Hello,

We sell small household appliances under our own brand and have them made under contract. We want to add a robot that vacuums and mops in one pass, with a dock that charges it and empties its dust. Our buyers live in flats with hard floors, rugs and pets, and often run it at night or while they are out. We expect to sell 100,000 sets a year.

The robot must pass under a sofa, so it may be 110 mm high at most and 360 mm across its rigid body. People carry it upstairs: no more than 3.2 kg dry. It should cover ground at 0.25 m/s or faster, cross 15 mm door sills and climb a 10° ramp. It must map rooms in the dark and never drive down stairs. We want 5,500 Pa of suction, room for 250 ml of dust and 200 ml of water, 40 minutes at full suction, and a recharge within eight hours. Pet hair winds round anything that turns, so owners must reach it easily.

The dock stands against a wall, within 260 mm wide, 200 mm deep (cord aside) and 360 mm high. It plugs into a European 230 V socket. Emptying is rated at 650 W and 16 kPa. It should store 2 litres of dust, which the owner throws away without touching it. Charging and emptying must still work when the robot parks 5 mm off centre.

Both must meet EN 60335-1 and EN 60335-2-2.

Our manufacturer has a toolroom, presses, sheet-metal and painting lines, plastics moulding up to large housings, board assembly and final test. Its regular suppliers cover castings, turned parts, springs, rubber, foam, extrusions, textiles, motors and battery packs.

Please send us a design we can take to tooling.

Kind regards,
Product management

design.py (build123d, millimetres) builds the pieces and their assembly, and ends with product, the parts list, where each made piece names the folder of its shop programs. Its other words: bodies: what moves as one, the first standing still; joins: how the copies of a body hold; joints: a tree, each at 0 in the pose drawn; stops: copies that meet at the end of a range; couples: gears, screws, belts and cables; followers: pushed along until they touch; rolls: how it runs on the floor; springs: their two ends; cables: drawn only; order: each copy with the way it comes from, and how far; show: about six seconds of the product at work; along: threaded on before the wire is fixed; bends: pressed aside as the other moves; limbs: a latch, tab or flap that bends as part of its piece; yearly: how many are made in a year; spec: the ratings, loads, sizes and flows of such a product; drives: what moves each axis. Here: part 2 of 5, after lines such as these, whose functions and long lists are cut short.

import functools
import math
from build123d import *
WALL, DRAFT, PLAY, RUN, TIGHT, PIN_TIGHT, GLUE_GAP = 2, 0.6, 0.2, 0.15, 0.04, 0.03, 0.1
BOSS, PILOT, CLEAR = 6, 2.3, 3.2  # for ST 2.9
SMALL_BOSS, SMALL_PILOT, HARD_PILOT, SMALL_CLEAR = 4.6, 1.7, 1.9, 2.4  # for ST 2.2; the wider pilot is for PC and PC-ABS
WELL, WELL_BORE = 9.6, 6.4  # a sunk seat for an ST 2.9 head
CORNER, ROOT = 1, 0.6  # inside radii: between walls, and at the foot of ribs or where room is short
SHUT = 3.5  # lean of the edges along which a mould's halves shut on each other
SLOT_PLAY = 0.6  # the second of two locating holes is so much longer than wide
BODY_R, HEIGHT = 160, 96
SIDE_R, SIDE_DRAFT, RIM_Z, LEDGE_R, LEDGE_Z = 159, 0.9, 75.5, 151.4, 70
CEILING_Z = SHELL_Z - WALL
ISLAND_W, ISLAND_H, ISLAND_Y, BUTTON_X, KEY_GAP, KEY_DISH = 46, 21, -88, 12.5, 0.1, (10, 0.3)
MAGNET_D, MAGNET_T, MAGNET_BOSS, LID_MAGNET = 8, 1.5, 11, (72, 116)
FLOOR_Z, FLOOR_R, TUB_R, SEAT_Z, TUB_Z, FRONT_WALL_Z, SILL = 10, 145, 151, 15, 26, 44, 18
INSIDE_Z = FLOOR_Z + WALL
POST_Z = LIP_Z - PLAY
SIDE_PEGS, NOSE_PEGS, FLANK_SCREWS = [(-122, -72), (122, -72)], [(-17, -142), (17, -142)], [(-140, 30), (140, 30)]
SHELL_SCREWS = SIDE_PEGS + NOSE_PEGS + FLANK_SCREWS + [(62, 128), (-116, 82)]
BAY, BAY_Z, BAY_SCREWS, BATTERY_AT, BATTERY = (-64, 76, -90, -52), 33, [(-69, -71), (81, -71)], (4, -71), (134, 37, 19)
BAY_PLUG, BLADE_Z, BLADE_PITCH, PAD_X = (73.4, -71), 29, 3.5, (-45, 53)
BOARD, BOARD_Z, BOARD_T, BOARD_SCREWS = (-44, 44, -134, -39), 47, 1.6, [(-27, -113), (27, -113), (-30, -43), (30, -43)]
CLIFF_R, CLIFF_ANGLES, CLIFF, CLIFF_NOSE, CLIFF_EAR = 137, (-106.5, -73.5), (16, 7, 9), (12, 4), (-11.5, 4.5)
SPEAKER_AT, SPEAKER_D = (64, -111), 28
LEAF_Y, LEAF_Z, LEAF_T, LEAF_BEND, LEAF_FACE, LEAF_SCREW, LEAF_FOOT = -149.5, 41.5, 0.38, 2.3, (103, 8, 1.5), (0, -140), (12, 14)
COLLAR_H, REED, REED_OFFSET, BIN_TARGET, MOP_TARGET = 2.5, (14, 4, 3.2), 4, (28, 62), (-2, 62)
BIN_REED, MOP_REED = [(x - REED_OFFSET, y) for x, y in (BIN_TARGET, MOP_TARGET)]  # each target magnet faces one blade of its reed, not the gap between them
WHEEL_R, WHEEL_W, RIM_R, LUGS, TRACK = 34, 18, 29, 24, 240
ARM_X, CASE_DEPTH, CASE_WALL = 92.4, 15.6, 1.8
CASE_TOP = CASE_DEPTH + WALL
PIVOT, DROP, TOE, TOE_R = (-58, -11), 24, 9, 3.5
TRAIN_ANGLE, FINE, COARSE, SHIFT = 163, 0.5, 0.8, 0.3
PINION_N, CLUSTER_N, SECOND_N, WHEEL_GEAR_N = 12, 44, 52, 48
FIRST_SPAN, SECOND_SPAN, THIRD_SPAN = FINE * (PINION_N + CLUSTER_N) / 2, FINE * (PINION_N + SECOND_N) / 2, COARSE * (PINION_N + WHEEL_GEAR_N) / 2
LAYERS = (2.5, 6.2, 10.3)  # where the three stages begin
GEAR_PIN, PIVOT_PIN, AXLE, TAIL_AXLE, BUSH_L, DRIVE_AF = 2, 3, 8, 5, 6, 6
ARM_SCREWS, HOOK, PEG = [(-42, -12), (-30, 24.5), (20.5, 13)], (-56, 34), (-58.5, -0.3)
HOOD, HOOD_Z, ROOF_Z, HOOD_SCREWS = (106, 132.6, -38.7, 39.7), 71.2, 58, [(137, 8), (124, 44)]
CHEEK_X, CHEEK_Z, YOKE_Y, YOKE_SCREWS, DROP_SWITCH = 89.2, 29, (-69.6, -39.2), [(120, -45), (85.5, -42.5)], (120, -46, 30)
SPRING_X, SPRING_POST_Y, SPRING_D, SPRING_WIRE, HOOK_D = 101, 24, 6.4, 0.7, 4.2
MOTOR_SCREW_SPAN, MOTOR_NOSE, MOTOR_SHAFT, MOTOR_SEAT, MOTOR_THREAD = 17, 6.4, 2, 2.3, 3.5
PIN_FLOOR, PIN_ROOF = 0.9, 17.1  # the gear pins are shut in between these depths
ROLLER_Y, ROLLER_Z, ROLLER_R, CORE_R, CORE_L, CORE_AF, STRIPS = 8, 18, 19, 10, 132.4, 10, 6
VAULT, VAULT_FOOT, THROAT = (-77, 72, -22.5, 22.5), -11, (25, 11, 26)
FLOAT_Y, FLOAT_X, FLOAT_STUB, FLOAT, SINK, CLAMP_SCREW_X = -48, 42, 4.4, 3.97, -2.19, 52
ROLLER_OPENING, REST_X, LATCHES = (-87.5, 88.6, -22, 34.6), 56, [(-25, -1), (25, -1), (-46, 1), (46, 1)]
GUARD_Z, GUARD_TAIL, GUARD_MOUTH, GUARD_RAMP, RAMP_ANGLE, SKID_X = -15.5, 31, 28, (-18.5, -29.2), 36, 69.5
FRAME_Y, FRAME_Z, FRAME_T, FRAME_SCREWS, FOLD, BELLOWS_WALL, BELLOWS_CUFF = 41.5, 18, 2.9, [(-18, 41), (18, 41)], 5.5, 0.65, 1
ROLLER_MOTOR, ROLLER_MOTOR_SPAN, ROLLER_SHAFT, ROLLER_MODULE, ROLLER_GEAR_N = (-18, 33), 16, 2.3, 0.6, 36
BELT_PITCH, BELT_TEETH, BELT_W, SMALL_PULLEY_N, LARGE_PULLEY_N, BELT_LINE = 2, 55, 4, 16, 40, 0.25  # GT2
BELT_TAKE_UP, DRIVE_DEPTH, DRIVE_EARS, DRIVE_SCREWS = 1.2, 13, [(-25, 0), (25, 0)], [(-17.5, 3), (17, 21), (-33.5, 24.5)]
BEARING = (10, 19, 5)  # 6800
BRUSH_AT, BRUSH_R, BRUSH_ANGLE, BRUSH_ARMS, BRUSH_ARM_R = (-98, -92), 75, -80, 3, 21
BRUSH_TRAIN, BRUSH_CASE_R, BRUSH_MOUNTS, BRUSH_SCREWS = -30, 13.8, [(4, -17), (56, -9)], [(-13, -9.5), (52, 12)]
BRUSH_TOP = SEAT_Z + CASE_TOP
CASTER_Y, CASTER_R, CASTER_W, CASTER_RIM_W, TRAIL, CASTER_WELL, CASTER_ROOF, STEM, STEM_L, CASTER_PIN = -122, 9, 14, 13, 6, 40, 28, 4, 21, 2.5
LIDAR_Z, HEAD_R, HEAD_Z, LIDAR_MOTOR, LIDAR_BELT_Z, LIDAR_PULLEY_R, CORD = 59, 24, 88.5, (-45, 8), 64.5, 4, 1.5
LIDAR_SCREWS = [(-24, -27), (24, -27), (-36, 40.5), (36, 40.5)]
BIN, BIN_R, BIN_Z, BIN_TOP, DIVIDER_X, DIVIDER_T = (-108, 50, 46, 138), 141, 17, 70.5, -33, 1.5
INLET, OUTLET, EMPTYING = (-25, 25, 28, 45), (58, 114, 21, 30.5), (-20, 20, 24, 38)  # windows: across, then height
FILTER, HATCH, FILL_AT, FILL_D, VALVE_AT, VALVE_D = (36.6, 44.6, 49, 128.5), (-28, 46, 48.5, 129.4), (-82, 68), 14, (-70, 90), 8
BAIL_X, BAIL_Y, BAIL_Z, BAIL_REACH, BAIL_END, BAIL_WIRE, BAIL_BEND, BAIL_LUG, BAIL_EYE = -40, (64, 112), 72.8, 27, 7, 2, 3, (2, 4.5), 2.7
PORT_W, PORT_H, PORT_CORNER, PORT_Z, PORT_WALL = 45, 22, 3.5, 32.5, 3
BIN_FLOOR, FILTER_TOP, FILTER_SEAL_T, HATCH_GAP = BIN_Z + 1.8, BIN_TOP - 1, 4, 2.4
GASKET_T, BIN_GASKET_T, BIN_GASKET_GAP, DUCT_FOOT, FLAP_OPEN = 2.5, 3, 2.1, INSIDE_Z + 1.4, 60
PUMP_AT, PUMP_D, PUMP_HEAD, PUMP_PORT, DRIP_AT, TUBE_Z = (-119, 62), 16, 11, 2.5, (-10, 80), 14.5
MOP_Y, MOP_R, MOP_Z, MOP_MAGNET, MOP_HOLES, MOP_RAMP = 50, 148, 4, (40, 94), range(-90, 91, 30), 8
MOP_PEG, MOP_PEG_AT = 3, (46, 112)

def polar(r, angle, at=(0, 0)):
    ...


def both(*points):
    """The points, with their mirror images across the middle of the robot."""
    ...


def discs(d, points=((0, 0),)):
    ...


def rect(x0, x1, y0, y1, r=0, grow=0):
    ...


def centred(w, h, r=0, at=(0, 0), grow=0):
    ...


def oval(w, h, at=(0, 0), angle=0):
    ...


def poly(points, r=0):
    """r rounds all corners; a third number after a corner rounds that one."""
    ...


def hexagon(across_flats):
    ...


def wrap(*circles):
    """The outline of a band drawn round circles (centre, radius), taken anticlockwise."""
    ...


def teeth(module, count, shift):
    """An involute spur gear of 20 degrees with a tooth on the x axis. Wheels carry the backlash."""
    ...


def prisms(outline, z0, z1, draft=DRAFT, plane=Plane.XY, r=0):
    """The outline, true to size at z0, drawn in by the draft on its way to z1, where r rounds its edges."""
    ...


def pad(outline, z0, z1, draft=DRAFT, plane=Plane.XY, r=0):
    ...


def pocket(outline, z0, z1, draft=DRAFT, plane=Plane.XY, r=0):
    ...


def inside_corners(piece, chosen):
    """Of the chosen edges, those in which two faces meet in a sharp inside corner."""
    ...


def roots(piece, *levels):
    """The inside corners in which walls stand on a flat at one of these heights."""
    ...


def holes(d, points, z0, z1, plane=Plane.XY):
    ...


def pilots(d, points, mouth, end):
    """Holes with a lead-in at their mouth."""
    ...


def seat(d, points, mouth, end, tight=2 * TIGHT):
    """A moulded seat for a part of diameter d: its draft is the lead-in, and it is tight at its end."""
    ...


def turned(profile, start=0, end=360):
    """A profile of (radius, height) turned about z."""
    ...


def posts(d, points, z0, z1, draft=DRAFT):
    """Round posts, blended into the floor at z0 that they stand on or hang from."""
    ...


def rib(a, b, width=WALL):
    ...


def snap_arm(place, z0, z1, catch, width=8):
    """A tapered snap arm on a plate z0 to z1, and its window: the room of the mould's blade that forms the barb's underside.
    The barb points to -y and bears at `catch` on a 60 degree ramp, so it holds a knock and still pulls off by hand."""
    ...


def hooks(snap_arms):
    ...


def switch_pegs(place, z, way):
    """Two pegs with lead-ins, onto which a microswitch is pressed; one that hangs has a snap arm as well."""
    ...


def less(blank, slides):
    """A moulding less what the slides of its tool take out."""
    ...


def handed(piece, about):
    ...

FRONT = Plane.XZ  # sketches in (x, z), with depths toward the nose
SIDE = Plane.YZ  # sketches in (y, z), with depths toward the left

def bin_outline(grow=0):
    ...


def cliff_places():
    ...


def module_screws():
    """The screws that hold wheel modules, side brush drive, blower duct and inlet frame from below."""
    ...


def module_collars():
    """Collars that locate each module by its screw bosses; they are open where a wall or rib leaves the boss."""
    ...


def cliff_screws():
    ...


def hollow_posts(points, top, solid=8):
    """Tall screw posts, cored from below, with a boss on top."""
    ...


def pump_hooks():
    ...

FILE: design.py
def make_chassis():
    toe_y = PIVOT[0] - TOE * math.sin(math.radians(DROP)) - TOE_R
    pivot_y = ROLLER_Y + FLOAT_Y
    caster = [(0, CASTER_Y)]
    with BuildPart() as chassis:
        add(turned([(0, FLOOR_Z), (FLOOR_R, FLOOR_Z), (TUB_R, SEAT_Z), (TUB_R - 0.15, TUB_Z), (TUB_R - 1.95, TUB_Z), (TUB_R - 2.1, SEAT_Z + 0.9, WALL), (FLOOR_R - 0.8, INSIDE_Z), (0, INSIDE_Z)], -90, 270))
        add(turned([(TUB_R - 1, SEAT_Z), (SIDE_R - 2, SEAT_Z), (SIDE_R - 2.05, SEAT_Z + WALL), (TUB_R - 1, SEAT_Z + WALL)], 10, 170))
        nose = TUB_R + SILL - SEAT_Z
        add(turned([(TUB_R - 1, SEAT_Z), (TUB_R, SEAT_Z), (nose, SILL), (nose - 0.1, SILL + 0.3), (TUB_R - 1, SILL + 0.3)], -150, -30))  # carries the ramp up to the bumper's edge
        fillet(roots(chassis, SEAT_Z + WALL, SILL + 0.3), CORNER)
        front = turned([(TUB_R - 1.95, TUB_Z), (TUB_R - 0.15, TUB_Z), (TUB_R - 0.35, FRONT_WALL_Z), (TUB_R - 1.75, FRONT_WALL_Z)], -180, 0)
        add([front & part for part in prisms([rect(side * 54, side * BODY_R, -BODY_R, -4) for side in (-1, 1)], TUB_Z, FRONT_WALL_Z)])
        pocket(centred(PORT_W + 2 * PORT_WALL + 3, 12, 0, (0, TUB_R)), TUB_Z, PORT_Z - PORT_H / 2 - PORT_WALL - 0.6)  # notch for the emptying sleeve
        # Battery bay, open below
        lid = rect(BAY[0] - 10, BAY[1] + 10, *BAY[2:], 3, WALL)
        pad(rect(*BAY, 2, WALL), INSIDE_Z, BAY_Z + WALL, r=CORNER + WALL)
        pad(rect(BAY[0] - 10, BAY[1] + 10, *BAY[2:], 3, 2 * WALL), INSIDE_Z, INSIDE_Z + WALL, 0)
        fillet(roots(chassis, INSIDE_Z, INSIDE_Z + WALL), CORNER)
        pad(discs(SMALL_BOSS, BAY_SCREWS), INSIDE_Z, INSIDE_Z + 8)
        pad(rib((-BUTTON_X - 4, ISLAND_Y + 3), (BUTTON_X + 4, ISLAND_Y + 3), 1.6), BAY_Z + WALL, BOARD_Z)  # backs the board under the buttons
        pocket(lid, FLOOR_Z, INSIDE_Z, 0)
        pocket(rect(*BAY, 2), INSIDE_Z, BAY_Z, r=CORNER)
        pocket(rect(BAY[1] - 5, BAY[1], BATTERY_AT[1] - 11, BATTERY_AT[1] + 11), INSIDE_Z, BAY_Z)  # square for the connector's flange
        pad([rect(BATTERY_AT[0] + BATTERY[0] / 2 + 0.5, BAY[1] + 1, y - 0.8, y + 0.8) for y in (BATTERY_AT[1] - 11, BATTERY_AT[1] + 11)], BAY_Z, INSIDE_Z + 1, 0.5)  # end stops, with room for the pack's socket
        pocket(centred(4.6, 14, 1, BAY_PLUG), BAY_Z + WALL, BAY_Z, 0)
        pilots(HARD_PILOT, BAY_SCREWS, INSIDE_Z, INSIDE_Z + 8)
        # Caster well, with the boss for the bumper's spring
        posts(CASTER_WELL + 2 * WALL, caster, INSIDE_Z, CASTER_ROOF + WALL)
        pad(discs(10, caster), CASTER_ROOF, CASTER_ROOF + 12)
        pad(discs(BOSS, [LEAF_SCREW]), CASTER_ROOF + 1, LEAF_Z - LEAF_T)
        pad(centred(10, 1.6, 0, (0, LEAF_Y + LEAF_FOOT[1] + 0.9)), CASTER_ROOF + 1, LEAF_Z + 1)
        pocket(discs(CASTER_WELL, caster), FLOOR_Z, CASTER_ROOF, r=CORNER)
        holes(STEM + 2 - TIGHT, caster, CASTER_ROOF, CASTER_ROOF + 12)
        pilots(PILOT, [LEAF_SCREW], LEAF_Z - LEAF_T, CASTER_ROOF + 1.5)
        # Rims of the wheel openings; the front one stops the arm's toe
        for s in (-1, 1):
            pad([rect(s * CHEEK_X, s * HOOD[1], *HOOD[2:]), rect(s * CHEEK_X, s * (ARM_X + 21), toe_y - WALL, HOOD[2] + 1)], INSIDE_Z, SEAT_Z, 0)
            pad(rect(s * (ARM_X + 0.5), s * (ARM_X + 17), toe_y - WALL, toe_y), SEAT_Z, SEAT_Z + 3, 0)
        pad(discs(WELL, module_screws()), INSIDE_Z, SEAT_Z, 0)
        for s in (-1, 1):
            opening = [(ARM_X - 1, toe_y), (ARM_X + 18, toe_y), (ARM_X + 18, HOOD[2] + WALL), (HOOD[1] - WALL, HOOD[2] + WALL), (HOOD[1] - WALL, HOOD[3] - WALL), (ARM_X - 1, HOOD[3] - WALL)]
            pocket(poly([(s * x, y) for x, y in opening]), SEAT_Z, FLOOR_Z, -DRAFT)
        # Roller opening, and saddles for its housing's pivots
        pad([rect(-CHEEK_X, CHEEK_X, y, y + way * WALL) for y, way in ((ROLLER_OPENING[2], -1), (ROLLER_OPENING[3], 1))], INSIDE_Z, SEAT_Z, 0)
        notches = [centred(6, 2 * WALL, 0, at) for at in both((FLOAT_X, ROLLER_OPENING[2] - 1))] + [rect(s * (REST_X - 4), s * VAULT[1] + 4, ROLLER_OPENING[3] - 1, ROLLER_OPENING[3] + 3) for s in (-1, 1)]
        pocket(notches, SEAT_Z, INSIDE_Z, 0)  # the housing's arms and lugs sink through the rims
        saddle_top = ROLLER_Z + FLOAT_STUB / 2 + PLAY
        pad([centred(3, 11, 0, at) for at in both((FLOAT_X + 3.8, pivot_y))] + [discs(BOSS, both((CLAMP_SCREW_X, pivot_y)))], INSIDE_Z, saddle_top)
        pocket(wrap(((pivot_y, ROLLER_Z), FLOAT_STUB / 2 + 0.1), ((pivot_y, ROLLER_Z + 6), FLOAT_STUB / 2 + 0.2)), -FLOAT_X - 6, FLOAT_X + 6, 0, SIDE)
        pilots(PILOT, both((CLAMP_SCREW_X, pivot_y)), saddle_top, INSIDE_Z)
        # Posts for main board, lidar and upper shell
        hollow_posts(BOARD_SCREWS, BOARD_Z)
        hollow_posts(LIDAR_SCREWS, LIDAR_Z)
        pocket(rect(*ROLLER_OPENING, 2), FLOOR_Z, INSIDE_Z + CORNER, 0)
        pad(discs(WELL + 1.2, SHELL_SCREWS), INSIDE_Z, POST_Z)
        pad([rib(at, polar(TUB_R - 1, math.degrees(math.atan2(at[1], at[0]))), 7) for at in NOSE_PEGS + FLANK_SCREWS], INSIDE_Z + 1, TUB_Z - 0.5)  # close the slits behind the posts next to the wall
        pocket(discs(WELL_BORE + 1, SHELL_SCREWS), FLOOR_Z, POST_Z - WALL)
        holes(CLEAR, SHELL_SCREWS, POST_Z - WALL, POST_Z)
        add(module_collars())
        holes(WELL_BORE, module_screws(), FLOOR_Z, SEAT_Z - WALL)
        holes(CLEAR, module_screws(), SEAT_Z - WALL, SEAT_Z)
        holes(14.6, [BRUSH_AT], FLOOR_Z, SEAT_Z)
        # Seats for cliff sensors, loudspeaker, pump, reed sensors and water elbows
        pad([place * (centred(*CLIFF[:2], 0, grow=1.6) - centred(*CLIFF[:2], 0, grow=0.1)) for place in cliff_places()], INSIDE_Z, INSIDE_Z + CLIFF_EAR[1])
        pad(discs(SMALL_BOSS, cliff_screws()), INSIDE_Z, INSIDE_Z + CLIFF_EAR[1])
        pilots(HARD_PILOT, cliff_screws(), INSIDE_Z + CLIFF_EAR[1], FLOOR_Z + 0.9)
        pocket([place * centred(*CLIFF_NOSE, 1, grow=GLUE_GAP) for place in cliff_places()], FLOOR_Z, INSIDE_Z + 1, 0)
        pad(discs(SPEAKER_D + 3.4, [SPEAKER_AT]) - discs(SPEAKER_D + 0.2, [SPEAKER_AT]), INSIDE_Z, SEAT_Z, 0)
        holes(2.5, [SPEAKER_AT] + [polar(6.5, a, SPEAKER_AT) for a in range(0, 360, 60)], FLOOR_Z, INSIDE_Z)
        pad(discs(PUMP_D + 3.4, [PUMP_AT]) - discs(PUMP_D + GLUE_GAP, [PUMP_AT]) - centred(10, 2 * PUMP_PORT + 3.4, 0, (PUMP_AT[0] + 9, PUMP_AT[1])) - centred(8.6, 2 * PUMP_D, 0, PUMP_AT), INSIDE_Z, INSIDE_Z + 9)
        hooks(pump_hooks())
        pad([centred(*REED[:2], 0, at, 1.3) - centred(*REED[:2], 0, at, -TIGHT / 2) for at in (BIN_REED, MOP_REED)], INSIDE_Z, INSIDE_Z + 1.5, 0)
        pad([centred(1.4, 6, 0, (VALVE_AT[0] + side * 3.3, VALVE_AT[1])) for side in (-1, 1)], INSIDE_Z, SEAT_Z, 0)
        holes(3 - TIGHT, [DRIP_AT], FLOOR_Z, INSIDE_Z)
        # Ribs that carry and guide the bin, and seats for the mop's magnets and pegs
        pad([rib(a, b, 1.5) for a, b in (((-100, 53), (38, 53)), ((-60, 120), (44, 120)), ((16, 72), (16, 120)))], INSIDE_Z, BIN_Z)
        pad([rib(a, b, 1.6) for a, b in (((-84, BIN[2] - 0.6), (-46, BIN[2] - 0.6)), ((BIN[0] - 0.6, 49), (BIN[0] - 0.6, 56)))], INSIDE_Z, TUB_Z)
        pad(discs(MAGNET_BOSS, both(MOP_MAGNET)), INSIDE_Z, INSIDE_Z + 1, 0)
        holes(MAGNET_D + GLUE_GAP, both(MOP_MAGNET), FLOOR_Z, FLOOR_Z + MAGNET_T)
        holes(MOP_PEG + 2 * PLAY, both(MOP_PEG_AT), FLOOR_Z, INSIDE_Z)
        # Stiffening ribs
        pad([rib(a, b, 1.4) for a, b in (((-84, -30), (-56, -30)), ((56, -30), (84, -30)), ((-14, -49), (-14, -23)), ((14, -49), (14, -23)), ((70, -49), (70, -23)), ((-70, -49), (-70, -23)), ((88, -96), (104, -96)))], INSIDE_Z, SEAT_Z, 0)
        add(turned([(FLOOR_R, FLOOR_Z), (TUB_R, SEAT_Z), (BODY_R, SEAT_Z), (BODY_R, FLOOR_Z)], -90, 270), mode=Mode.SUBTRACT)  # the ramp all round
        fillet(inside_corners(chassis, lambda edge: edge.length > TUB_R and abs(edge.center().Z - SEAT_Z) < PLAY), WALL)
    return chassis.part


def make_battery_cover():
    with BuildPart() as cover:
        pad(rect(BAY[0] - 10, BAY[1] + 10, *BAY[2:], 3, WALL - PLAY), 0, WALL, 0)
        holes(SMALL_CLEAR, BAY_SCREWS, 0, WALL)
    return cover.part


def make_battery_pad():
    with BuildPart() as foam:
        pad(centred(18, BATTERY[1] - 5, 2), 0, 3, 0)
    return foam.part


def make_pivot_clamp():
    with BuildPart() as clamp:
        pad(rect(FLOAT_X + 2.3 - CLAMP_SCREW_X, 4, -5, 5, 2), 0, WALL, 0)
        holes(CLEAR, [(0, 0)], 0, WALL)
    return clamp.part


def make_main_board():
    x0, x1, y0, y1 = BOARD
    with BuildPart() as board:
        pad(rect(x0, x1, y0, y1, 3), 0, BOARD_T, 0)
        holes(CLEAR, BOARD_SCREWS, 0, BOARD_T)
    return board.part


# The caster
def caster_fork_blank():
    top = CASTER_ROOF - 4
    with BuildPart() as fork:
        pad(discs(CASTER_WELL - 3), top, 13, 8)
        pocket(discs(CASTER_WELL - 10.5), 13, top - WALL, 0.6)
        pad(discs(8), top, CASTER_ROOF - 1.1, 0)
        runner = prisms(poly([(-13, top), (-13, 13), (-1, 3.5), (TRAIL + 3, 3.5), (TRAIL + 7, 9), (TRAIL + 7, top)]), -CASTER_W, CASTER_W, 0, SIDE)[0]  # lifts the roller onto a sill
        add([cheek & runner for cheek in prisms([rect(x - 1.3, x + 1.3, -13, TRAIL + 6) for x in (-CASTER_W / 2 - 1.5, CASTER_W / 2 + 1.5)], top - WALL, 0)])
        holes(STEM - TIGHT, [(0, 0)], top - WALL, CASTER_ROOF)
    return fork.part


def caster_fork_slides():
    return [prisms(discs(CASTER_PIN - TIGHT, [(TRAIL, CASTER_R)]), 11, -11, 0, SIDE)]


def make_caster_fork():
    return less(caster_fork_blank(), caster_fork_slides())


def make_caster_roller():
    with BuildPart() as roller:
        with BuildSketch(Plane.XZ):
            with BuildLine():
                half, rim, bore = CASTER_W / 2, CASTER_RIM_W / 2, CASTER_PIN / 2 + 0.1
                ThreePointArc((CASTER_R - 1.2, -rim), (CASTER_R, 0), (CASTER_R - 1.2, rim))
                side = [(CASTER_R - 1.2, rim), (CASTER_R - 2.8, rim), (CASTER_R - 3, 1), (3.2, 1), (3, half), (bore, half)]
                Polyline(*side, *[(r, -z) for r, z in side[::-1]])
            make_face()
        revolve(axis=Axis.Z)
    return roller.part


STEM_PROFILE = [(0, -1.5), (3.2, -1.5), (3.5, -1.2), (3.5, 0), (STEM / 2, 0), (STEM / 2, STEM_L - 0.4), (STEM / 2 - 0.4, STEM_L), (0, STEM_L)]
STEM_GROOVE, CLIP_GROOVE = STEM_L - 2.9, (3.2, 0.7)  # for a DIN 6799 clip of size 3.2


def make_caster_stem():
    with BuildPart() as stem:
        add(turned(STEM_PROFILE))
        pocket(discs(STEM + 1) - discs(CLIP_GROOVE[0]), STEM_GROOVE, STEM_GROOVE + CLIP_GROOVE[1], 0)
    return stem.part


def make_lidar_pulley():
    with BuildPart() as pulley:
        with BuildSketch(Plane.XZ):
            add(rect(MOTOR_SHAFT / 2 - TIGHT / 2, LIDAR_PULLEY_R + 0.5, -2.2, 2.2))
            add(poly([(LIDAR_PULLEY_R + 0.5, -1.55), (LIDAR_PULLEY_R + 0.5, 1.55), (LIDAR_PULLEY_R - CORD / 2, 0.5), (LIDAR_PULLEY_R - CORD / 2, -0.5)]), mode=Mode.SUBTRACT)
        revolve(axis=Axis.Z)
    return pulley.part


# Gears that the wheel arms and the side brush share
def make_pinion():
    with BuildPart() as pinion:
        pad(teeth(FINE, PINION_N, SHIFT), 0, 3.4, 0)
        holes(MOTOR_SHAFT - TIGHT, [(0, 0)], 0, 3.4)
    return pinion.part


def cluster(count, wide, module, long):
    """A wheel with the next stage's pinion on it, to run on a steel pin."""
    with BuildPart() as gear:
        pad(discs(4.2), 0, 0.5, 0)
        pad(teeth(FINE, count, -SHIFT), 0.5, 0.5 + wide, 0)
        pocket(discs(FINE * count - 5) - discs(module * PINION_N + 3), 0.5, wide - 1.2, 0)
        pad(teeth(module, PINION_N, SHIFT), 0.5 + wide, long, 0)
        holes(GEAR_PIN + 0.12, [(0, 0)], 0, long)
    return gear.part


def make_cluster_gear():
    return cluster(CLUSTER_N, 3, FINE, 7.7)


def make_second_gear():
    return cluster(SECOND_N, 3.2, COARSE, 9)


def pin_seats(first, second, way):
    """A cover's seats for the far ends of two gear pins. The second pin, which stands deep in the case, gets a slot along the train."""
    mouth = GEAR_PIN + 0.03 + 2 * (PIN_ROOF - 10) * math.tan(math.radians(DRAFT))
    pocket([discs(mouth, [first]), oval(mouth + SLOT_PLAY, mouth, second, way)], 10, PIN_ROOF)


# The wheel modules
WHEEL_AXES = [polar(r, TRAIN_ANGLE) for r in (THIRD_SPAN + SECOND_SPAN + FIRST_SPAN, THIRD_SPAN + SECOND_SPAN, THIRD_SPAN)]  # motor, cluster, second gear


def motor_screws(at, way, span=MOTOR_SCREW_SPAN):
    return [polar(span / 2, way + side, at) for side in (-90, 90)]


def arm_outline(inset=0):
    toe = (PIVOT[0], PIVOT[1] - TOE)
    return wrap(((0, 0), 22.6 - inset), (ARM_SCREWS[2], 3.9 - inset), ((0, 0.01), 22.6 - inset), (ARM_SCREWS[1], 4.1 - inset), (WHEEL_AXES[0], 15 - inset), (toe, TOE_R - inset))


@functools.cache
def make_left_wheel_arm():
    """The gear case, which is also the swing arm."""
    motor, first, second = WHEEL_AXES
    with BuildPart() as arm:
        pad(arm_outline(), 0, CASE_DEPTH)
        pad(rect(-3, 3, 20, ROOF_Z - WHEEL_R), 0, 3)  # meets the housing's roof
        pad(wrap((HOOK, HOOK_D / 2 + 0.8), ((HOOK[0] + 1, HOOK[1] - 6), 5)), 0, 3)
        pad(discs(HOOK_D, [HOOK]), 3, 13)  # for the spring's eye
        pocket(arm_outline(CASE_WALL), CASE_DEPTH + 0.01, CASE_WALL, r=CASE_WALL / 2)
        pad(discs(7.4, ARM_SCREWS), CASE_WALL, 10)
        pad(discs(7, [PIVOT]), CASE_WALL, CASE_DEPTH)
        pad(discs(MOTOR_SCREW_SPAN + 5.4, [motor]), CASE_WALL, MOTOR_SEAT, 0)
        pad(discs(4.4, [first]), CASE_WALL, LAYERS[0] - 0.1, 0)
        pad(discs(5, [second]), CASE_WALL, LAYERS[1] - 0.1)
        posts(TAIL_AXLE + 6.4, [(0, 0)], CASE_WALL, LAYERS[2] - 0.3)
        pocket(discs(4.8, ARM_SCREWS), 0, 8)
        holes(SMALL_CLEAR, ARM_SCREWS, 8, 10)
        seat(TAIL_AXLE + 3, [(0, 0)], LAYERS[2], LAYERS[2] - 0.3 - BUSH_L)
        pocket(discs(TAIL_AXLE + 1), LAYERS[2], CASE_WALL)
        holes(GEAR_PIN - PIN_TIGHT, [first, second], PIN_FLOOR, LAYERS[1])
        seat(PIVOT_PIN, [PIVOT], CASE_DEPTH, 0, -0.15)
        holes(MOTOR_NOSE + 0.1, [motor], 0, MOTOR_SEAT)
        holes(2.8, motor_screws(motor, TRAIN_ANGLE), 0, MOTOR_SEAT)
    return arm.part


def make_right_wheel_arm():
    return handed(make_left_wheel_arm(), Plane.XY)


@functools.cache
def make_left_arm_cover():
    _, first, second = WHEEL_AXES
    with BuildPart() as cover:
        pad(arm_outline(PLAY), CASE_DEPTH, CASE_TOP, 0)
        pad(discs(SMALL_BOSS - 0.4, ARM_SCREWS), CASE_DEPTH, 10)
        pad(discs(5, [first]), CASE_DEPTH, LAYERS[0] + 7.8)
        pad(discs(5, [second]), CASE_DEPTH, LAYERS[1] + 9.1, 0)
        pad(discs(AXLE + 6.4), CASE_TOP, CASE_DEPTH + BUSH_L)
        pad(discs(4, [PEG]), CASE_TOP, 25)  # works the wheel-drop switch
        pilots(SMALL_PILOT, ARM_SCREWS, 10, CASE_TOP - 1)
        seat(AXLE + 3, [(0, 0)], CASE_DEPTH + BUSH_L, CASE_DEPTH)
        pad(discs(4.6, [first, second]), CASE_TOP, PIN_ROOF + PIN_FLOOR, 0)
        pin_seats(first, second, TRAIN_ANGLE)
        holes(PIVOT_PIN + PLAY, [PIVOT], CASE_DEPTH, CASE_TOP)
    return cover.part


def make_right_arm_cover():
    return handed(make_left_arm_cover(), Plane.XY)


def make_wheel_gear():
    """The last wheel of the train, in one with the axle, whose hexagon drives the hub."""
    low, high, out = LAYERS[2], CASE_DEPTH - 0.6, CASE_DEPTH + BUSH_L + 0.2
    with BuildPart() as gear:
        pad(teeth(COARSE, WHEEL_GEAR_N, -SHIFT), low, high, 0)
        pocket(discs(COARSE * WHEEL_GEAR_N - 7.5) - discs(10), high, low + 2.2, 0)
        pad(discs(7), low, low - 0.2, 0)
        pad(discs(TAIL_AXLE - RUN), low, low - BUSH_L, 0)
        pad(discs(10), high, CASE_DEPTH - 0.1, 0)
        pad(discs(AXLE - 0.05), high, out, 0.5)  # with the least draft, so that it is 0.17 under size at its loaded end
        pad(hexagon(DRIVE_AF), out, out + 6)
        pilots(PILOT, [(0, 0)], out + 6, high + 2)
        pocket(discs(2.3), low - BUSH_L, high - 1)
    return gear.part


def make_wheel_hub():
    """Open toward the arm, where its rim keeps hair from the axle; z = 0 is its inner edge."""
    boss = CASE_DEPTH + BUSH_L + 0.2 - (TRACK - WHEEL_W) / 2 + ARM_X
    with BuildPart() as hub:
        add(turned([(RIM_R - 1.8, 0), (RIM_R, 0), (RIM_R - 0.2, WHEEL_W), (RIM_R - 3.5, WHEEL_W), (RIM_R - 5.5, WHEEL_W - 2), (4, WHEEL_W - 2), (3.8, boss + 8), (0, boss + 8), (0, boss), (5.6, boss), (5.8, WHEEL_W - 4), (RIM_R - 4.7, WHEEL_W - 4), (RIM_R - 2.7, WHEEL_W - 2), (RIM_R - 2, WHEEL_W - 2)]))
        pad([rib(polar(5, a), polar(RIM_R - 1.5, a), 1.3) for a in range(0, 360, 60)], WHEEL_W - 1, boss + 3)
        add(turned([(4, WHEEL_W - 2), (RIM_R - 5.5, WHEEL_W - 2), (RIM_R - 3.5, WHEEL_W), (4, WHEEL_W)]), mode=Mode.SUBTRACT)
        pocket(hexagon(DRIVE_AF + RUN), boss, boss + 6)
        holes(CLEAR, [(0, 0)], boss, WHEEL_W)
    return hub.part


def make_tyre():
    """Moulded over the hub, with two staggered rows of lugs."""
    with BuildPart() as tyre:
        add(turned([(RIM_R, 0), (WHEEL_R - 0.8, 0), (WHEEL_R, 1), (WHEEL_R, WHEEL_W - 1), (WHEEL_R - 0.8, WHEEL_W), (RIM_R - 0.2, WHEEL_W)]))
        for row, edge in enumerate((0, WHEEL_W)):
            ways = [(k + 0.25 + row / 2) * 360 / LUGS for k in range(LUGS)]
            pocket([rib(polar(WHEEL_R - 2, a), polar(WHEEL_R + 1, a), 3.4) for a in ways], edge, WHEEL_W / 2, 0)
    return tyre.part


def hood(outline, top, back, corner):
    """A block on the chassis, with a round back and rounded corners."""
    block = prisms(outline, SEAT_Z, top)[0]
    block = block.fillet(back, [block.edges().group_by(Axis.Z)[-1].sort_by(Axis.Y)[-1]])
    sides = block.faces().sort_by(Axis.X)
    return block.fillet(corner, [edge for side in (sides[0], sides[-1]) for edge in side.edges() if edge.center().Z > SEAT_Z + 1] + [block.edges().group_by(Axis.Z)[-1].sort_by(Axis.Y)[0]])


def arm_way(side):
    """The way for the arm, whose edges lean for the mould."""
    return prisms(rect(side * (CHEEK_X - 6), side * (ARM_X + 21.6), HOOD[2] - 6, -0.7), SEAT_Z, HOOD_Z - 4.5, SHUT)[0]


@functools.cache
def make_left_wheel_housing():
    x0, x1, _, y1 = HOOD
    inner = ARM_X - 1
    side, rear = HOOD_SCREWS
    with BuildPart() as housing:
        add(hood(rect(*HOOD), HOOD_Z, 20, CORNER + WALL))
        add(hood(rect(CHEEK_X, x0 + 5, -10, y1), ROOF_Z + WALL, 8, ROOT + WALL))
        fillet(roots(housing, ROOF_Z + WALL), CORNER)
        add(hood(rect(*HOOD, grow=-WALL), HOOD_Z - WALL, 18, CORNER), mode=Mode.SUBTRACT)
        add(hood(rect(inner, x0 + 5, -12, y1 - WALL), ROOF_Z, 6, ROOT), mode=Mode.SUBTRACT)
        add(arm_way(1), mode=Mode.SUBTRACT)
        pad(discs(BOSS, HOOD_SCREWS), SEAT_Z, TUB_Z)
        pad([rib(side, (x1 - 1, side[1])), rib(rear, (rear[0], y1 - 1))], SEAT_Z, TUB_Z - 1)
        pilots(PILOT, HOOD_SCREWS, SEAT_Z, TUB_Z)
        pad(discs(HOOK_D + 0.3, [(SPRING_X, SPRING_POST_Y)]), ROOF_Z + WALL, CEILING_Z - 0.5)  # for the spring's eye
    return housing.part


def make_right_wheel_housing():
    return handed(make_left_wheel_housing(), Plane.YZ)


def pivot_yoke_blank():
    """Two cheeks for the arm's pivot, and a shelf for the wheel-drop switch."""
    front, rear = YOKE_Y
    outer, shelf = ARM_X + CASE_TOP + PLAY, DROP_SWITCH[2]
    with BuildPart() as yoke:
        pad([rect(CHEEK_X, ARM_X - PLAY, front, rear), rect(CHEEK_X, outer + 3.4, front, front + WALL), rect(outer, outer + 3.4, front, PIVOT[0] + 6)], SEAT_Z, CHEEK_Z)
        pad(rect(ARM_X + 18.4, 128, PIVOT[0] + 5, rear), SEAT_Z, shelf)
        pocket(rect(ARM_X + 20.4, 126, PIVOT[0] + 7, rear - 1.8), SEAT_Z, shelf - WALL)
        pad(discs(BOSS, YOKE_SCREWS[:1]), shelf - WALL, SEAT_Z)
        pad([discs(BOSS, YOKE_SCREWS[1:]), rib(YOKE_SCREWS[1], (CHEEK_X + 1, YOKE_SCREWS[1][1]), 3)], SEAT_Z, TUB_Z)
        pilots(PILOT, YOKE_SCREWS, SEAT_Z, TUB_Z)
        switch_pegs(Pos(*DROP_SWITCH[:2], 0), shelf, 1)
    return yoke.part


def pivot_yoke_slides():
    return [prisms(discs(PIVOT_PIN - TIGHT, [(PIVOT[0], WHEEL_R + PIVOT[1])]), ARM_X + 22, CHEEK_X - 0.5, 0, SIDE)]


@functools.cache
def make_left_pivot_yoke():
    return less(pivot_yoke_blank(), pivot_yoke_slides())


def make_right_pivot_yoke():
    return handed(make_left_pivot_yoke(), Plane.YZ)


SPRING_FROM, SPRING_TO = HOOK[0] + HOOK_D / 2, SPRING_POST_Y - HOOK_D / 2
SPRING_Z = WHEEL_R + HOOK[1]


def make_wheel_spring():
    with BuildPart() as spring:
        pad(discs(SPRING_D) - discs(SPRING_D - 2 * SPRING_WIRE), 0, SPRING_TO - SPRING_FROM, 0)
    return spring.part


# The side brush. Its gear case is drawn face down, with the motor along x
BRUSH_AXES = [(k * FIRST_SPAN, 0) for k in (3, 2, 1)]  # motor and two clusters


def brush_outline(inset=0):
    return oval(3 * FIRST_SPAN + 2 * (BRUSH_CASE_R - inset), 2 * (BRUSH_CASE_R - inset), (1.5 * FIRST_SPAN, 0))


def brush_ears(d, points):
    return [wrap((at, d / 2), ((at[0] + (min(max(at[0], 0), 3 * FIRST_SPAN) - at[0]) * 0.3, at[1] * 0.7), d / 2)) for at in points]


def make_brush_gear_case():
    motor, first, second = BRUSH_AXES
    with BuildPart() as case:
        pad(brush_outline(), 0, CASE_DEPTH)
        pad(brush_ears(BOSS, BRUSH_MOUNTS) + brush_ears(SMALL_BOSS, BRUSH_SCREWS), 0, CASE_DEPTH)
        pocket(brush_outline(CASE_WALL - 0.1), CASE_DEPTH, CASE_WALL)
        pad(discs(MOTOR_SCREW_SPAN + 5.4, [motor]), CASE_WALL, MOTOR_SEAT, 0)
        pad(discs(4.4, [first]), CASE_WALL, LAYERS[0] - 0.1, 0)
        pad(discs(4.6, [second]), CASE_WALL, LAYERS[1] - 0.1)
        pad(discs(6.4), CASE_WALL, LAYERS[1] - 0.1)
        seat(3, [(0, 0)], LAYERS[1], 0, -RUN)
        holes(GEAR_PIN - PIN_TIGHT, [first, second], PIN_FLOOR, LAYERS[1])
        holes(MOTOR_NOSE + 0.1, [motor], 0, MOTOR_SEAT)
        holes(2.8, motor_screws(motor, 0), 0, MOTOR_SEAT)
        pilots(PILOT, BRUSH_MOUNTS, CASE_DEPTH, 1.5)
        pilots(SMALL_PILOT, BRUSH_SCREWS, CASE_DEPTH, 1.5)
    return case.part


def make_brush_gear_cover():
    _, first, second = BRUSH_AXES
    with BuildPart() as cover:
        pad([brush_outline(PLAY)] + brush_ears(BOSS + 1, BRUSH_MOUNTS) + brush_ears(SMALL_BOSS + 0.6, BRUSH_SCREWS), CASE_DEPTH, CASE_TOP, 0)
        pad(discs(4.4, [first]), CASE_DEPTH, LAYERS[0] + 7.8)
        pad(discs(4.4, [second]), CASE_DEPTH, LAYERS[1] + 7.8, 0)
        pad(discs(AXLE + 6.4), CASE_TOP, CASE_DEPTH + BUSH_L)
        seat(AXLE + 3, [(0, 0)], CASE_DEPTH + BUSH_L, CASE_DEPTH)
        pad(discs(4.6, [first, second]), CASE_TOP, PIN_ROOF + PIN_FLOOR, 0)
        pin_seats(first, second, 0)
        holes(CLEAR, BRUSH_MOUNTS, CASE_DEPTH, CASE_TOP)
        holes(SMALL_CLEAR, BRUSH_SCREWS, CASE_DEPTH, CASE_TOP)
    return cover.part


BRUSH_HUB = (3.4, 8.8, 5.6)  # heights of the hub's underside, its top, and the shaft's end


def make_brush_gear():
    low, high, out = LAYERS[2], LAYERS[2] + 3.3, BRUSH_TOP - BRUSH_HUB[1]
    with BuildPart() as gear:
        pad(teeth(FINE, CLUSTER_N, -SHIFT), low, high, 0)
        pad(discs(4), low, LAYERS[1])
        pad(discs(3), LAYERS[1], 2)
        pad(discs(9.4), high, CASE_DEPTH - 0.1)
        pad(discs(AXLE - RUN), CASE_DEPTH - 0.1, out)
        pad(hexagon(DRIVE_AF), out, BRUSH_TOP - BRUSH_HUB[2])
        pilots(SMALL_PILOT, [(0, 0)], BRUSH_TOP - BRUSH_HUB[2], low + 1)
    return gear.part


def make_brush_hub():
    low, high, shaft = BRUSH_HUB
    ways = [k * 360 / BRUSH_ARMS for k in range(BRUSH_ARMS)]
    with BuildPart() as hub:
        pad(discs(19), high, low + 0.8, 12)
        pad([rib(polar(6, a), polar(BRUSH_ARM_R, a), 5.8) for a in ways], high, low)
        pocket([rib(polar(12, a), polar(BRUSH_ARM_R + 1, a), 3.1) for a in ways], low, low + 3, 0)  # grooves for the tufts
        pocket(hexagon(DRIVE_AF + RUN), high, shaft, 0)
        holes(SMALL_CLEAR, [(0, 0)], low, high)
    return hub.part


# The roller module
def pulley_r(count):
    return count * BELT_PITCH / 2 / math.pi


def belt_span():
    """The distance between the pulleys at which the belt is taut."""
    small, large = pulley_r(SMALL_PULLEY_N), pulley_r(LARGE_PULLEY_N)
    rest = BELT_TEETH * BELT_PITCH - math.pi * (small + large)
    return (rest + math.sqrt(rest ** 2 - 8 * (large - small) ** 2)) / 4


IDLER_SPAN = ROLLER_MODULE * (PINION_N + ROLLER_GEAR_N) / 2
IDLER_ANGLE = math.degrees(math.atan2(*ROLLER_MOTOR[::-1]) - math.acos((IDLER_SPAN ** 2 + math.hypot(*ROLLER_MOTOR) ** 2 - belt_span() ** 2) / (2 * IDLER_SPAN * math.hypot(*ROLLER_MOTOR))))
IDLER = polar(IDLER_SPAN, IDLER_ANGLE)
BELT_WAY = math.degrees(math.atan2(IDLER[1] - ROLLER_MOTOR[1], IDLER[0] - ROLLER_MOTOR[0]))


def end_notches(reach):
    """The housing's notches for the drive's boss and the bearing cap."""
    return [prisms(wrap(((0, 0), r), ((0, -30), r + 0.4)), x - reach, x + reach, 0, SIDE)[0] for r, x in ((BEARING[1] / 2 + 1.9, VAULT[1]), (3.6, VAULT[0]))]


def roller_housing_blank():
    x0, x1, y0, y1 = VAULT
    half, _, high = THROAT
    with BuildPart() as housing:
        pad(rect(*VAULT), 0, VAULT_FOOT)
        vault = prisms(rect(*VAULT), 0, y1)[0]
        add(vault.fillet(y1 - 1.5, vault.edges().group_by(Axis.Z)[-1].filter_by(Axis.X)))
        dormer = poly([(y1, 0), (y1, high + WALL), (13, high + WALL), (-2, 19.5), (-2, 0)])
        add(prisms(dormer, x0, x1, 0, SIDE)[0] & prisms(rect(-half - WALL, half + WALL, y0, y1), 0, high + WALL)[0])
        lugs = [rect(x - 2, x + 2, FLOAT_Y - 3, y0 + 1) for x in (-FLOAT_X, FLOAT_X)]  # pivot arms
        lugs += [rect(x - 3, x + 3, y1 - 1, y1 + 8) for x in (-REST_X, REST_X)]  # it hangs on these when the robot is lifted
        for way in (-3, 3):
            pad(lugs, 0, way, 0)
        lugs = [rect(x - 5, x + 5, side * (y1 - 1), side * (y1 + 1.5)) for x, side in LATCHES]
        for way in (-2, 2):
            pad(lugs, 0, way, 0)
        for y, z in DRIVE_EARS:
            pad(wrap(((y, z), 2.2), ((y * 0.88, z), 2.2)), x1 - 10, x1, 0, SIDE)
        for side in (-1, 1):
            pad(discs(FLOAT_STUB, [(FLOAT_Y, 0)]), side * FLOAT_X, side * (FLOAT_X + 6), 0, SIDE)
        room = prisms(rect(*VAULT, grow=-1.85), VAULT_FOOT, y1 - WALL)[0]
        room = room.fillet(y1 - 3, room.edges().group_by(Axis.Z)[-1].filter_by(Axis.X))
        add(room.fillet(CORNER, room.edges().group_by(Axis.Z)[-1].filter_by(Axis.Y)), mode=Mode.SUBTRACT)
        add(end_notches(3), mode=Mode.SUBTRACT)
    return housing.part


def roller_housing_slides():
    half, low, high = THROAT
    y1 = VAULT[3]
    throat = prisms(poly([(y1 + 1, low), (y1 + 1, high), (13.5, high - 0.2), (0, 18.3), (0, low + 0.3)]), -half, half, 0, SIDE)[0] & prisms(rect(-half, half, 0, 40), -y1 - 1, 0, plane=FRONT)[0]
    return [[throat], prisms(discs(SMALL_PILOT, DRIVE_EARS), VAULT[1] + 1, VAULT[1] - 9, 0, SIDE)]


def make_roller_housing():
    return less(roller_housing_blank(), roller_housing_slides())


def on_ramp(y):
    """The point of the guard's front ramp at that y."""
    return y, GUARD_Z + (GUARD_RAMP[0] - y) * math.tan(math.radians(RAMP_ANGLE))


def guard_hooks():
    return [snap_arm(Pos(x, side * (VAULT[3] + 1.7), 0) * Rot(0, 0, 90 - 90 * side), GUARD_Z, GUARD_Z + WALL if side > 0 else VAULT_FOOT + 2, 2.05) for x, side in LATCHES]


def make_roller_guard():
    """It slides on two skids, which set the roller's bite. Its front ramp lies inside the tyres' outline, so that they meet a sill first."""
    x0, x1, y0, y1 = VAULT
    top, left, right = GUARD_Z + WALL, x0 - 4.5, x1 - 0.3
    heel, (tip_y, tip_z) = on_ramp(GUARD_RAMP[0]), on_ramp(GUARD_RAMP[1])
    with BuildPart() as guard:
        pad(rect(left, right, y0 - 8, GUARD_TAIL, 5), top, GUARD_Z, 0)
        chamfer(guard.edges().group_by(Axis.Z)[0], 1)
        pad(rect(x0, right, y0, y1, grow=-0.15) - rect(x0, right, y0, y1, grow=-1.9), top, VAULT_FOOT, 0)
        ramp = [(tip_y, GUARD_Z), (tip_y, tip_z + 1), (tip_y + 2, tip_z + 1), (y0 - 0.3, VAULT_FOOT + 0.6), (y0 - 0.25, VAULT_FOOT), (y0 + 1, VAULT_FOOT), (y0 + 1, GUARD_Z)]
        add(prisms(poly(ramp), left, right, 0, SIDE)[0] & prisms(rect(left + 1.2, right - 1.2, tip_y - 1, 0), GUARD_Z, 0)[0])
        pocket(poly([heel, on_ramp(tip_y - 3), (tip_y - 3, GUARD_Z)]), left, right, 0, SIDE)
        skid = poly([heel, (heel[0] + (ROLLER_Z + GUARD_Z) / math.tan(math.radians(RAMP_ANGLE)), -ROLLER_Z), (y1, -ROLLER_Z), (y1 + 6, GUARD_Z)])
        runner = prisms(skid, left, right, 0, SIDE)[0]
        add([runner & side for side in prisms([centred(2.2, 2 * GUARD_TAIL, 0, at) for at in both((SKID_X, 0))], GUARD_Z, -ROLLER_Z - 1, 2)])
        pad(rect(x0 - 4, x0 - 2.1, -7, 7), top, -6)  # keeps the bearing cap in
        for start, end in ((1.5, VAULT_FOOT), (2.05, VAULT_FOOT + 3)):  # two tongues locate it against the housing's end wall
            pad([rect(x0 + start, x0 + 3.6, side * 11, side * 18) for side in (-1, 1)], top, end, 0)
        pocket(centred(CORE_L + 4, GUARD_MOUTH, 3), GUARD_Z, top, 0)
        pocket(rect(right - 3, right + 1, -4, 4), VAULT_FOOT, VAULT_FOOT - 0.4, 0)  # clears the bearing's boss
        hooks(guard_hooks())
    return guard.part


def make_scraper_lip():
    """A soft lip behind the guard's mouth; it reaches the floor and stops what the roller flicks backward."""
    edge = GUARD_MOUTH / 2
    with BuildPart() as lip:
        pad(poly([(edge, GUARD_Z), (edge - 1, -ROLLER_Z), (edge - 0.3, -ROLLER_Z), (edge + 0.8, GUARD_Z - 0.8), (edge + 6, GUARD_Z - 0.8), (edge + 6, GUARD_Z)]), -CORE_L / 2 - 2, CORE_L / 2 + 2, 0)
    return lip.part


THROAT_Z = ROLLER_Z + sum(THROAT[1:]) / 2
BELLOWS_L = FRAME_Y - ROLLER_Y - VAULT[3] + 0.4


def throat_outline(grow=0, at=(0, 0)):
    half, low, high = THROAT
    return centred(2 * half, high - low, 1, at, grow)


def bellows_blank():
    middle = BELLOWS_L / 2
    with BuildPart() as bellows:
        pad(throat_outline(BELLOWS_CUFF), 0, BELLOWS_L, 0)
        for way in (-1, 1):
            pad(throat_outline(FOLD), middle, middle + way * (FOLD - BELLOWS_CUFF + 0.5), 45)
        pocket(throat_outline(), 0, BELLOWS_L, 0)
    return bellows.part


def bellows_fold():
    """The hollow of the fold; the rubber is stripped off this part of the core."""
    hollow = FOLD - BELLOWS_WALL * math.sqrt(2)
    with BuildPart() as fold:
        for way in (-1, 1):
            pad(throat_outline(hollow), BELLOWS_L / 2, BELLOWS_L / 2 + way * (hollow + 0.5), 45)
    return fold.part


def make_bellows():
    """One thin fold of 20 Shore A, which yields to the housing's own weight. Its cuffs are primed, and bonded to the floating housing and to the fixed inlet frame."""
    return less(bellows_blank(), [[bellows_fold()]])

def inlet_frame_blank():
    """Stands on the chassis, and holds the bellows' far end and the gasket that the bin's inlet meets."""
    with BuildPart() as frame:
        pad(rect(INLET[0] - 4.5, INLET[1] + 4.5, FRAME_Y, FRAME_Y + FRAME_T), FRAME_Z, INLET[3] + 4.5)
        pad(discs(BOSS, FRAME_SCREWS), FRAME_Z, SEAT_Z, 0)
        pad(discs(BOSS, FRAME_SCREWS), FRAME_Z, FRAME_Z + 6)
        pilots(PILOT, FRAME_SCREWS, SEAT_Z, FRAME_Z + 5.1)
    return frame.part


def inlet_frame_slides():
    return [prisms(throat_outline(0, (0, THROAT_Z)), -FRAME_Y - FRAME_T - 1, -FRAME_Y + 0.5, 0, FRONT)]


def make_inlet_frame():
    return less(inlet_frame_blank(), inlet_frame_slides())


def make_inlet_gasket():
    x0, x1, z0, z1 = INLET
    with BuildPart() as gasket:
        pad(centred(x1 - x0, z1 - z0, 3, grow=3.2) - centred(x1 - x0, z1 - z0, 3), 0, BIN_GASKET_T, 0)
    return gasket.part


def drive_outline(inset=0):
    return wrap(((0, 0), 13.6 - inset), (IDLER, 16.4 - inset), (ROLLER_MOTOR, 14 - inset))


def drive_ears(d, points):
    return [wrap((at, d / 2), ((at[0] * 0.75 - 1, at[1] * 0.75 + 3.5), d / 2)) for at in points]


def make_roller_gear_case():
    bore, outside, wide = BEARING
    with BuildPart() as case:
        pad([drive_outline()] + drive_ears(SMALL_BOSS, DRIVE_SCREWS), 0, DRIVE_DEPTH)
        pad([wrap((at, 3), ((0, 0), 8)) for at in DRIVE_EARS], 0, WALL, 0)
        pad(discs(outside + 3.4), 0, 1.2 - wide)
        pocket(drive_outline(1.7), DRIVE_DEPTH, WALL, r=ROOT)
        seat(outside, [(0, 0)], 1.2 - wide, 1.2)
        holes(outside - 2.5, [(0, 0)], 0, WALL)
        holes(GEAR_PIN - PIN_TIGHT, [IDLER], 0, WALL)
        pad(discs(ROLLER_MOTOR_SPAN + 6, [ROLLER_MOTOR]), WALL, MOTOR_SEAT, 0)
        slots = [(10.1, ROLLER_MOTOR)] + [(2.8, at) for at in motor_screws(ROLLER_MOTOR, BELT_WAY, ROLLER_MOTOR_SPAN)]
        pocket([oval(d + BELT_TAKE_UP, d, at, BELT_WAY) for d, at in slots], 0, MOTOR_SEAT, 0)  # the motor slides to tension the belt
        holes(SMALL_CLEAR, DRIVE_EARS, 0, WALL)
        pilots(SMALL_PILOT, DRIVE_SCREWS, DRIVE_DEPTH, 1.5)
    return case.part


def make_roller_gear_cover():
    with BuildPart() as cover:
        pad([drive_outline(0.15)] + drive_ears(SMALL_BOSS + 0.4, DRIVE_SCREWS), 0, CASE_WALL, 0)
        pad(discs(6, [IDLER]), CASE_WALL, CASE_WALL + 0.7, 0)
        holes(GEAR_PIN + 0.03, [IDLER], 0, 1.3)  # carries the idler's pin and shuts it in
        holes(SMALL_CLEAR, DRIVE_SCREWS, 0, CASE_WALL)
    return cover.part


def pulley_teeth(count):
    """The outline of a GT2 pulley."""
    with BuildSketch() as outline:
        Circle(pulley_r(count) - BELT_LINE)
        with PolarLocations(pulley_r(count) - BELT_LINE, count):
            SlotOverall(1.5, 1.15, mode=Mode.SUBTRACT)
    return outline.sketch


def make_motor_pulley():
    with BuildPart() as pulley:
        pad(discs(6), 0, 1.5, 0)
        pad(discs(2 * pulley_r(SMALL_PULLEY_N) + 2), 1.5, 2.5, 0)
        pad(pulley_teeth(SMALL_PULLEY_N), 2.5, 2.9 + BELT_W, 0)
        holes(ROLLER_SHAFT - TIGHT, [(0, 0)], 0, 2.9 + BELT_W)
    return pulley.part


def make_idler_pulley():
    """The large pulley, in one with the pinion of the second stage."""
    r, top = pulley_r(LARGE_PULLEY_N), DRIVE_DEPTH - 0.15
    with BuildPart() as idler:
        pad(teeth(ROLLER_MODULE, PINION_N, SHIFT), WALL + 0.15, 7, 0)
        pad(pulley_teeth(LARGE_PULLEY_N), 7, 11.6, 0)
        pad(discs(2 * r + 2), 11.6, 12.6, 0)
        pad(discs(5.5), 12.6, top, 0)
        pocket(discs(2 * r - 5.5) - discs(5.5), 12.6, 9)
        holes(GEAR_PIN + 0.12, [(0, 0)], WALL, top)
    return idler.part


def make_roller_gear():
    """Its hub runs in the ball bearing and has a hexagon socket for the roller."""
    bore, _, wide = BEARING
    with BuildPart() as gear:
        pad(teeth(ROLLER_MODULE, ROLLER_GEAR_N, -SHIFT), 2.5, 6.3, 0)
        pad(discs(bore + 2.4), 2.5, 1.2, 0)
        pad(discs(bore + TIGHT), 1.2, 1.2 - wide, 0)
        pocket(hexagon(DRIVE_AF + PLAY), 1.2 - wide, 4.3, 0)
        pocket(hexagon(DRIVE_AF + 1.2), 1.2 - wide, 1.8 - wide, 40)
    return gear.part


STRIP_FOOT = [(CORE_R - 3, -1.7), (CORE_R - 1.6, -1.7), (CORE_R - 1.6, -0.8), (CORE_R + 1, -0.8), (CORE_R + 1, 0.8), (CORE_R - 1.6, 0.8), (CORE_R - 1.6, 1.7), (CORE_R - 3, 1.7)]  # a T-slot


def strip_section(tip):
    """A strip for the roller's T-slots that ends `tip` thick."""
    side = [(CORE_R - 2.95, 1.6), (CORE_R - 1.65, 1.6), (CORE_R - 1.65, 0.75), (CORE_R + 0.5, 0.75), (ROLLER_R, tip / 2)]
    return side + [(x, -y) for x, y in side[::-1]]


def core_section():
    return discs(2 * CORE_R) - Rot(0, 0, 30) * hexagon(CORE_AF) - [Rot(0, 0, k * 360 / STRIPS) * poly(STRIP_FOOT) for k in range(STRIPS)]


def make_roller_core():
    with BuildPart() as core:
        pad(core_section(), -CORE_L / 2, CORE_L / 2, 0)
    return core.part


def make_roller_blade():
    with BuildPart() as blade:
        pad(poly(strip_section(0.9)), -CORE_L / 2, CORE_L / 2, 0)
    return blade.part


def make_roller_plug():
    with BuildPart() as plug:
        pad(discs(2 * CORE_R + 2), 0, 1.6, 0)
        pad(Rot(0, 0, 30) * hexagon(CORE_AF - GLUE_GAP), 0, -7)
        pad(hexagon(DRIVE_AF), 1.6, 7.6)
        chamfer(plug.edges().group_by(Axis.Z)[-1], 0.4)
        pocket(discs(7), -7, 0)
        seat(PIVOT_PIN, [(0, 0)], 7.6, 0)
    return plug.part


def make_bearing_cap():
    with BuildPart() as cap:
        pad(wrap(((0, 0), 6.5), ((-4.5, GUARD_Z + WALL + 2), 2), ((4.5, GUARD_Z + WALL + 2), 2)), 0, 1.7, 0)
        pad(discs(7), 1.7, 4.9, 0)
        holes(PIVOT_PIN + 0.12, [(0, 0)], 0, 4.9)
    return cap.part


# The bin with its water tank, the air path and the mop
def bin_face(z):
    """How far the bin's walls have leant in at that height."""
    return (BIN_TOP - z) * math.tan(math.radians(DRAFT))


def bin_blank():
    x0, x1, y0, y1 = FILTER
    floor = BIN_FLOOR
    with BuildPart() as tub:
        pad(bin_outline(), BIN_TOP, BIN_Z)
        chamfer(tub.edges().group_by(Axis.Z)[0], 1.3)  # leads it past the seals
        with BuildSketch(mode=Mode.PRIVATE) as rooms:  # tank and dust room
            add(bin_outline(-WALL))
            add(rib((DIVIDER_X, 0), (DIVIDER_X, BIN_R), DIVIDER_T), mode=Mode.SUBTRACT)
            fillet(rooms.vertices().filter_by(lambda v: abs(v.X - DIVIDER_X) < DIVIDER_T), WALL)
        pocket(rooms.sketch, BIN_TOP, floor, r=CORNER)
        pocket(bin_outline(-WALL) & rect(x0 - 1.2, BIN[1], 0, BIN_R), BIN_TOP, floor)  # square for the filter and its seal
        ribs = [rib((x0 - 1.2, 0), (x0 - 1.2, y0 + 4), 2.2), rib((x0 - 1.2, y1 - 4), (x0 - 1.2, BIN_R), 2.2)]
        ribs += [rect((x0 + x1) / 2 - 1.1, (x0 + x1) / 2 + 1.1, y1 + 0.1, BIN_R)]
        inside = prisms(bin_outline(-1), BIN_TOP, BIN_Z)[0]
        add([wall & inside for wall in prisms(ribs, floor, BIN_TOP - 2.5)])
        holes(VALVE_D - 0.6, [VALVE_AT], BIN_Z, floor)
        pad(discs(MAGNET_BOSS, [BIN_TARGET]), floor, floor + 1.2, 0)
        holes(MAGNET_D + GLUE_GAP, [BIN_TARGET], BIN_Z, BIN_Z + MAGNET_T)
    return tub.part


def bin_slides():
    rear = prisms(rect(*EMPTYING, 3), -BIN[3] - 1, -BIN[3] + 4, 0, FRONT) + prisms(flap_outline(EMPTYING, PLAY), -BIN[3] - 1, -BIN[3] + 1.4, 0, FRONT)
    return [prisms(rect(*INLET, 3), -BIN[2] + 1, -BIN[2] - 4, 0, FRONT), rear, prisms(rect(*OUTLET, 3), BIN[1] + 1, BIN[1] - 4, 0, SIDE)]


def make_bin():
    return less(bin_blank(), bin_slides())


def flap_outline(window, grow=0):
    """A flap laps its window by 1.5, and is bonded along a strip above it."""
    x0, x1, z0, z1 = window
    return rect(x0 - 1.5, x1 + 1.5, z0 - 1.5, z1 + 4.5, 2, grow)


def flap(window):
    with BuildPart() as sheet:
        pad(flap_outline(window).moved(Pos(0, -window[3], 0)), 0, 1, 0)
    return sheet.part


def make_inlet_flap():
    return flap(INLET)


def make_emptying_flap():
    """Of 80 Shore A sheet, so that the robot's full suction doesn't draw it through its window."""
    return flap(EMPTYING)


def bail_lugs():
    """From where to where each of the bail's two lugs reaches along y."""
    gap, thick = BAIL_LUG
    return [(y + way * gap, y + way * (gap + thick)) for y, way in zip(BAIL_Y, (-1, 1))]


def bin_cover_blank():
    """Welded on; it shuts the tank, frames the dust chamber's hatch and carries the bail."""
    dish, axis = (BAIL_X - BAIL_REACH - 4, BAIL_X - 4, BAIL_Y[0] + 8, BAIL_Y[1] - 8), BAIL_Z - BIN_TOP
    with BuildPart() as cover:
        pad(bin_outline(), 0, WALL, 0)
        pad(rect(*dish, 4, 1.8), 0, -9)
        pad(bin_outline(-WALL - 0.15) & rect(BIN[0], DIVIDER_X - 3, 0, BIN_R) - bin_outline(-WALL - 1.5), 0, -1.5, 0)  # locates it for welding
        pocket(rect(BAIL_X - BAIL_REACH, BAIL_X, *BAIL_Y, 2, BAIL_WIRE / 2 + 2.5), WALL, axis - BAIL_WIRE / 2, 0)  # bed for the bail
        pocket(rect(*dish, 4), WALL, -7.2, r=CORNER)  # room for a finger under the bail and under the hatch's tab
        pad([rect(BAIL_X - 3.2, BAIL_X + 3.2, *span, 1) for span in bail_lugs()], axis - BAIL_WIRE / 2, axis + 2.5)
        pad([rect(HATCH[0] - 3.2, HATCH[0] - 1.7, y, y + 12) for y in (HATCH[2] + 6, HATCH[3] - 18)], WALL, WALL + 1.6, 0)  # take the thrust of the filter's seal on the lid
        pocket(rect(*HATCH, 2), 0, WALL, 0)
        holes(FILL_D - 0.5, [FILL_AT], 0, WALL)
    return cover.part


def bin_cover_slides():
    bore = discs(BAIL_EYE, [(BAIL_X, BAIL_Z - BIN_TOP)])
    return [prisms(bore, -end, -inner - way, 0, FRONT) for (inner, _), end, way in zip(bail_lugs(), (BIN[2] - 1, BIN[3]), (1, -1))]


def make_bin_cover():
    return less(bin_cover_blank(), bin_cover_slides())


def make_bin_bail():
    """A wire handle whose ends spring into the cover's lugs; it folds flat under the top lid."""
    wide = BAIL_Y[1] - BAIL_Y[0]
    with BuildPart() as bail:
        with BuildLine() as path:
            FilletPolyline((0, -BAIL_END), (0, 0), (-BAIL_REACH, 0), (-BAIL_REACH, wide), (0, wide), (0, wide + BAIL_END), radius=BAIL_BEND)
        with BuildSketch(Plane.XZ.offset(BAIL_END)):
            Circle(BAIL_WIRE / 2)
        sweep(path=path.line)
    return bail.part


def hatch_skirt(inset, corner):
    x0, x1, y0, y1 = HATCH
    return rect(x0 + inset, x1 - inset, y0 + inset, y1 - inset, corner)


def make_bin_lid():
    """Its tab overhangs the cover's finger dish. A wedge on its underside presses the filter's top against the filter's seal."""
    x = FILTER[0] + bin_face(BIN_FLOOR) - 0.1
    with BuildPart() as lid:
        pad([rect(*HATCH, 2, 1.6), rect(BAIL_X - 10, HATCH[0], BAIL_Y[0] + 14, BAIL_Y[1] - 14, 2)], 0, 1.6)
        pad(hatch_skirt(HATCH_GAP, 1.8), 0, -2.6, 0)
        pocket(hatch_skirt(HATCH_GAP + 1.3, 0.5), -2.6, 0)
        pad(poly([(x - 1.6, 0), (x, 0), (x - 0.05, -4.6), (x - 0.8, -7.5), (x - 1.5, -7.5)]), -OUTLET[0], -OUTLET[1] - 6, 0, FRONT)
        fillet([edge for edge in roots(lid, 0) if abs(edge.center().X - x) < WALL], ROOT)
    return lid.part


def make_hatch_seal():
    """A ring round the lid's skirt, with a thin lip that leads it into the hatch and is bent in by 0.4; the suction presses the lip tight."""
    with BuildPart() as seal:
        pad(rect(*HATCH, 2, 0.4), -0.9, -0.4, 0)
        pad(rect(*HATCH, 2, 0.4), -0.9, -2.6, 45)
        pocket(rect(*HATCH, 2, -0.25), -0.4, -1.6, 45)
        pad(hatch_skirt(HATCH_GAP - 0.9, 2.7), 0, -2.6, 0)
        pocket(hatch_skirt(HATCH_GAP, 1.8), 0, -2.6, 0)
    return seal.part


def make_filter_seal():
    """A foam frame round the outlet, which the filter squeezes from 4 to 2.9."""
    high = FILTER_TOP - BIN_FLOOR
    with BuildPart() as seal:
        pad(rect(OUTLET[0] - 6, OUTLET[1] + 13, 0.1, high) - rect(OUTLET[0], OUTLET[1] + 5, 4.2, high - 8, 2), 0, FILTER_SEAL_T, 0)
    return seal.part


def make_fill_plug():
    """With a pinhole that vents the tank."""
    with BuildPart() as plug:
        pad(wrap(((0, 0), FILL_D / 2 + 2.5), ((FILL_D, 0), 3)), 0, 1.6, 0)
        pad(discs(FILL_D), 0, -3, 0)
        holes(FILL_D - 4, [(0, 0)], -3, 0)
        holes(1.3, [(0, 0)], 0, 1.6)
    return plug.part


PORT_Y = BIN[3] - bin_face(PORT_Z) + BIN_GASKET_GAP
SLEEVE_GATE = (0, PORT_H / 2 + PORT_WALL, 0.5)
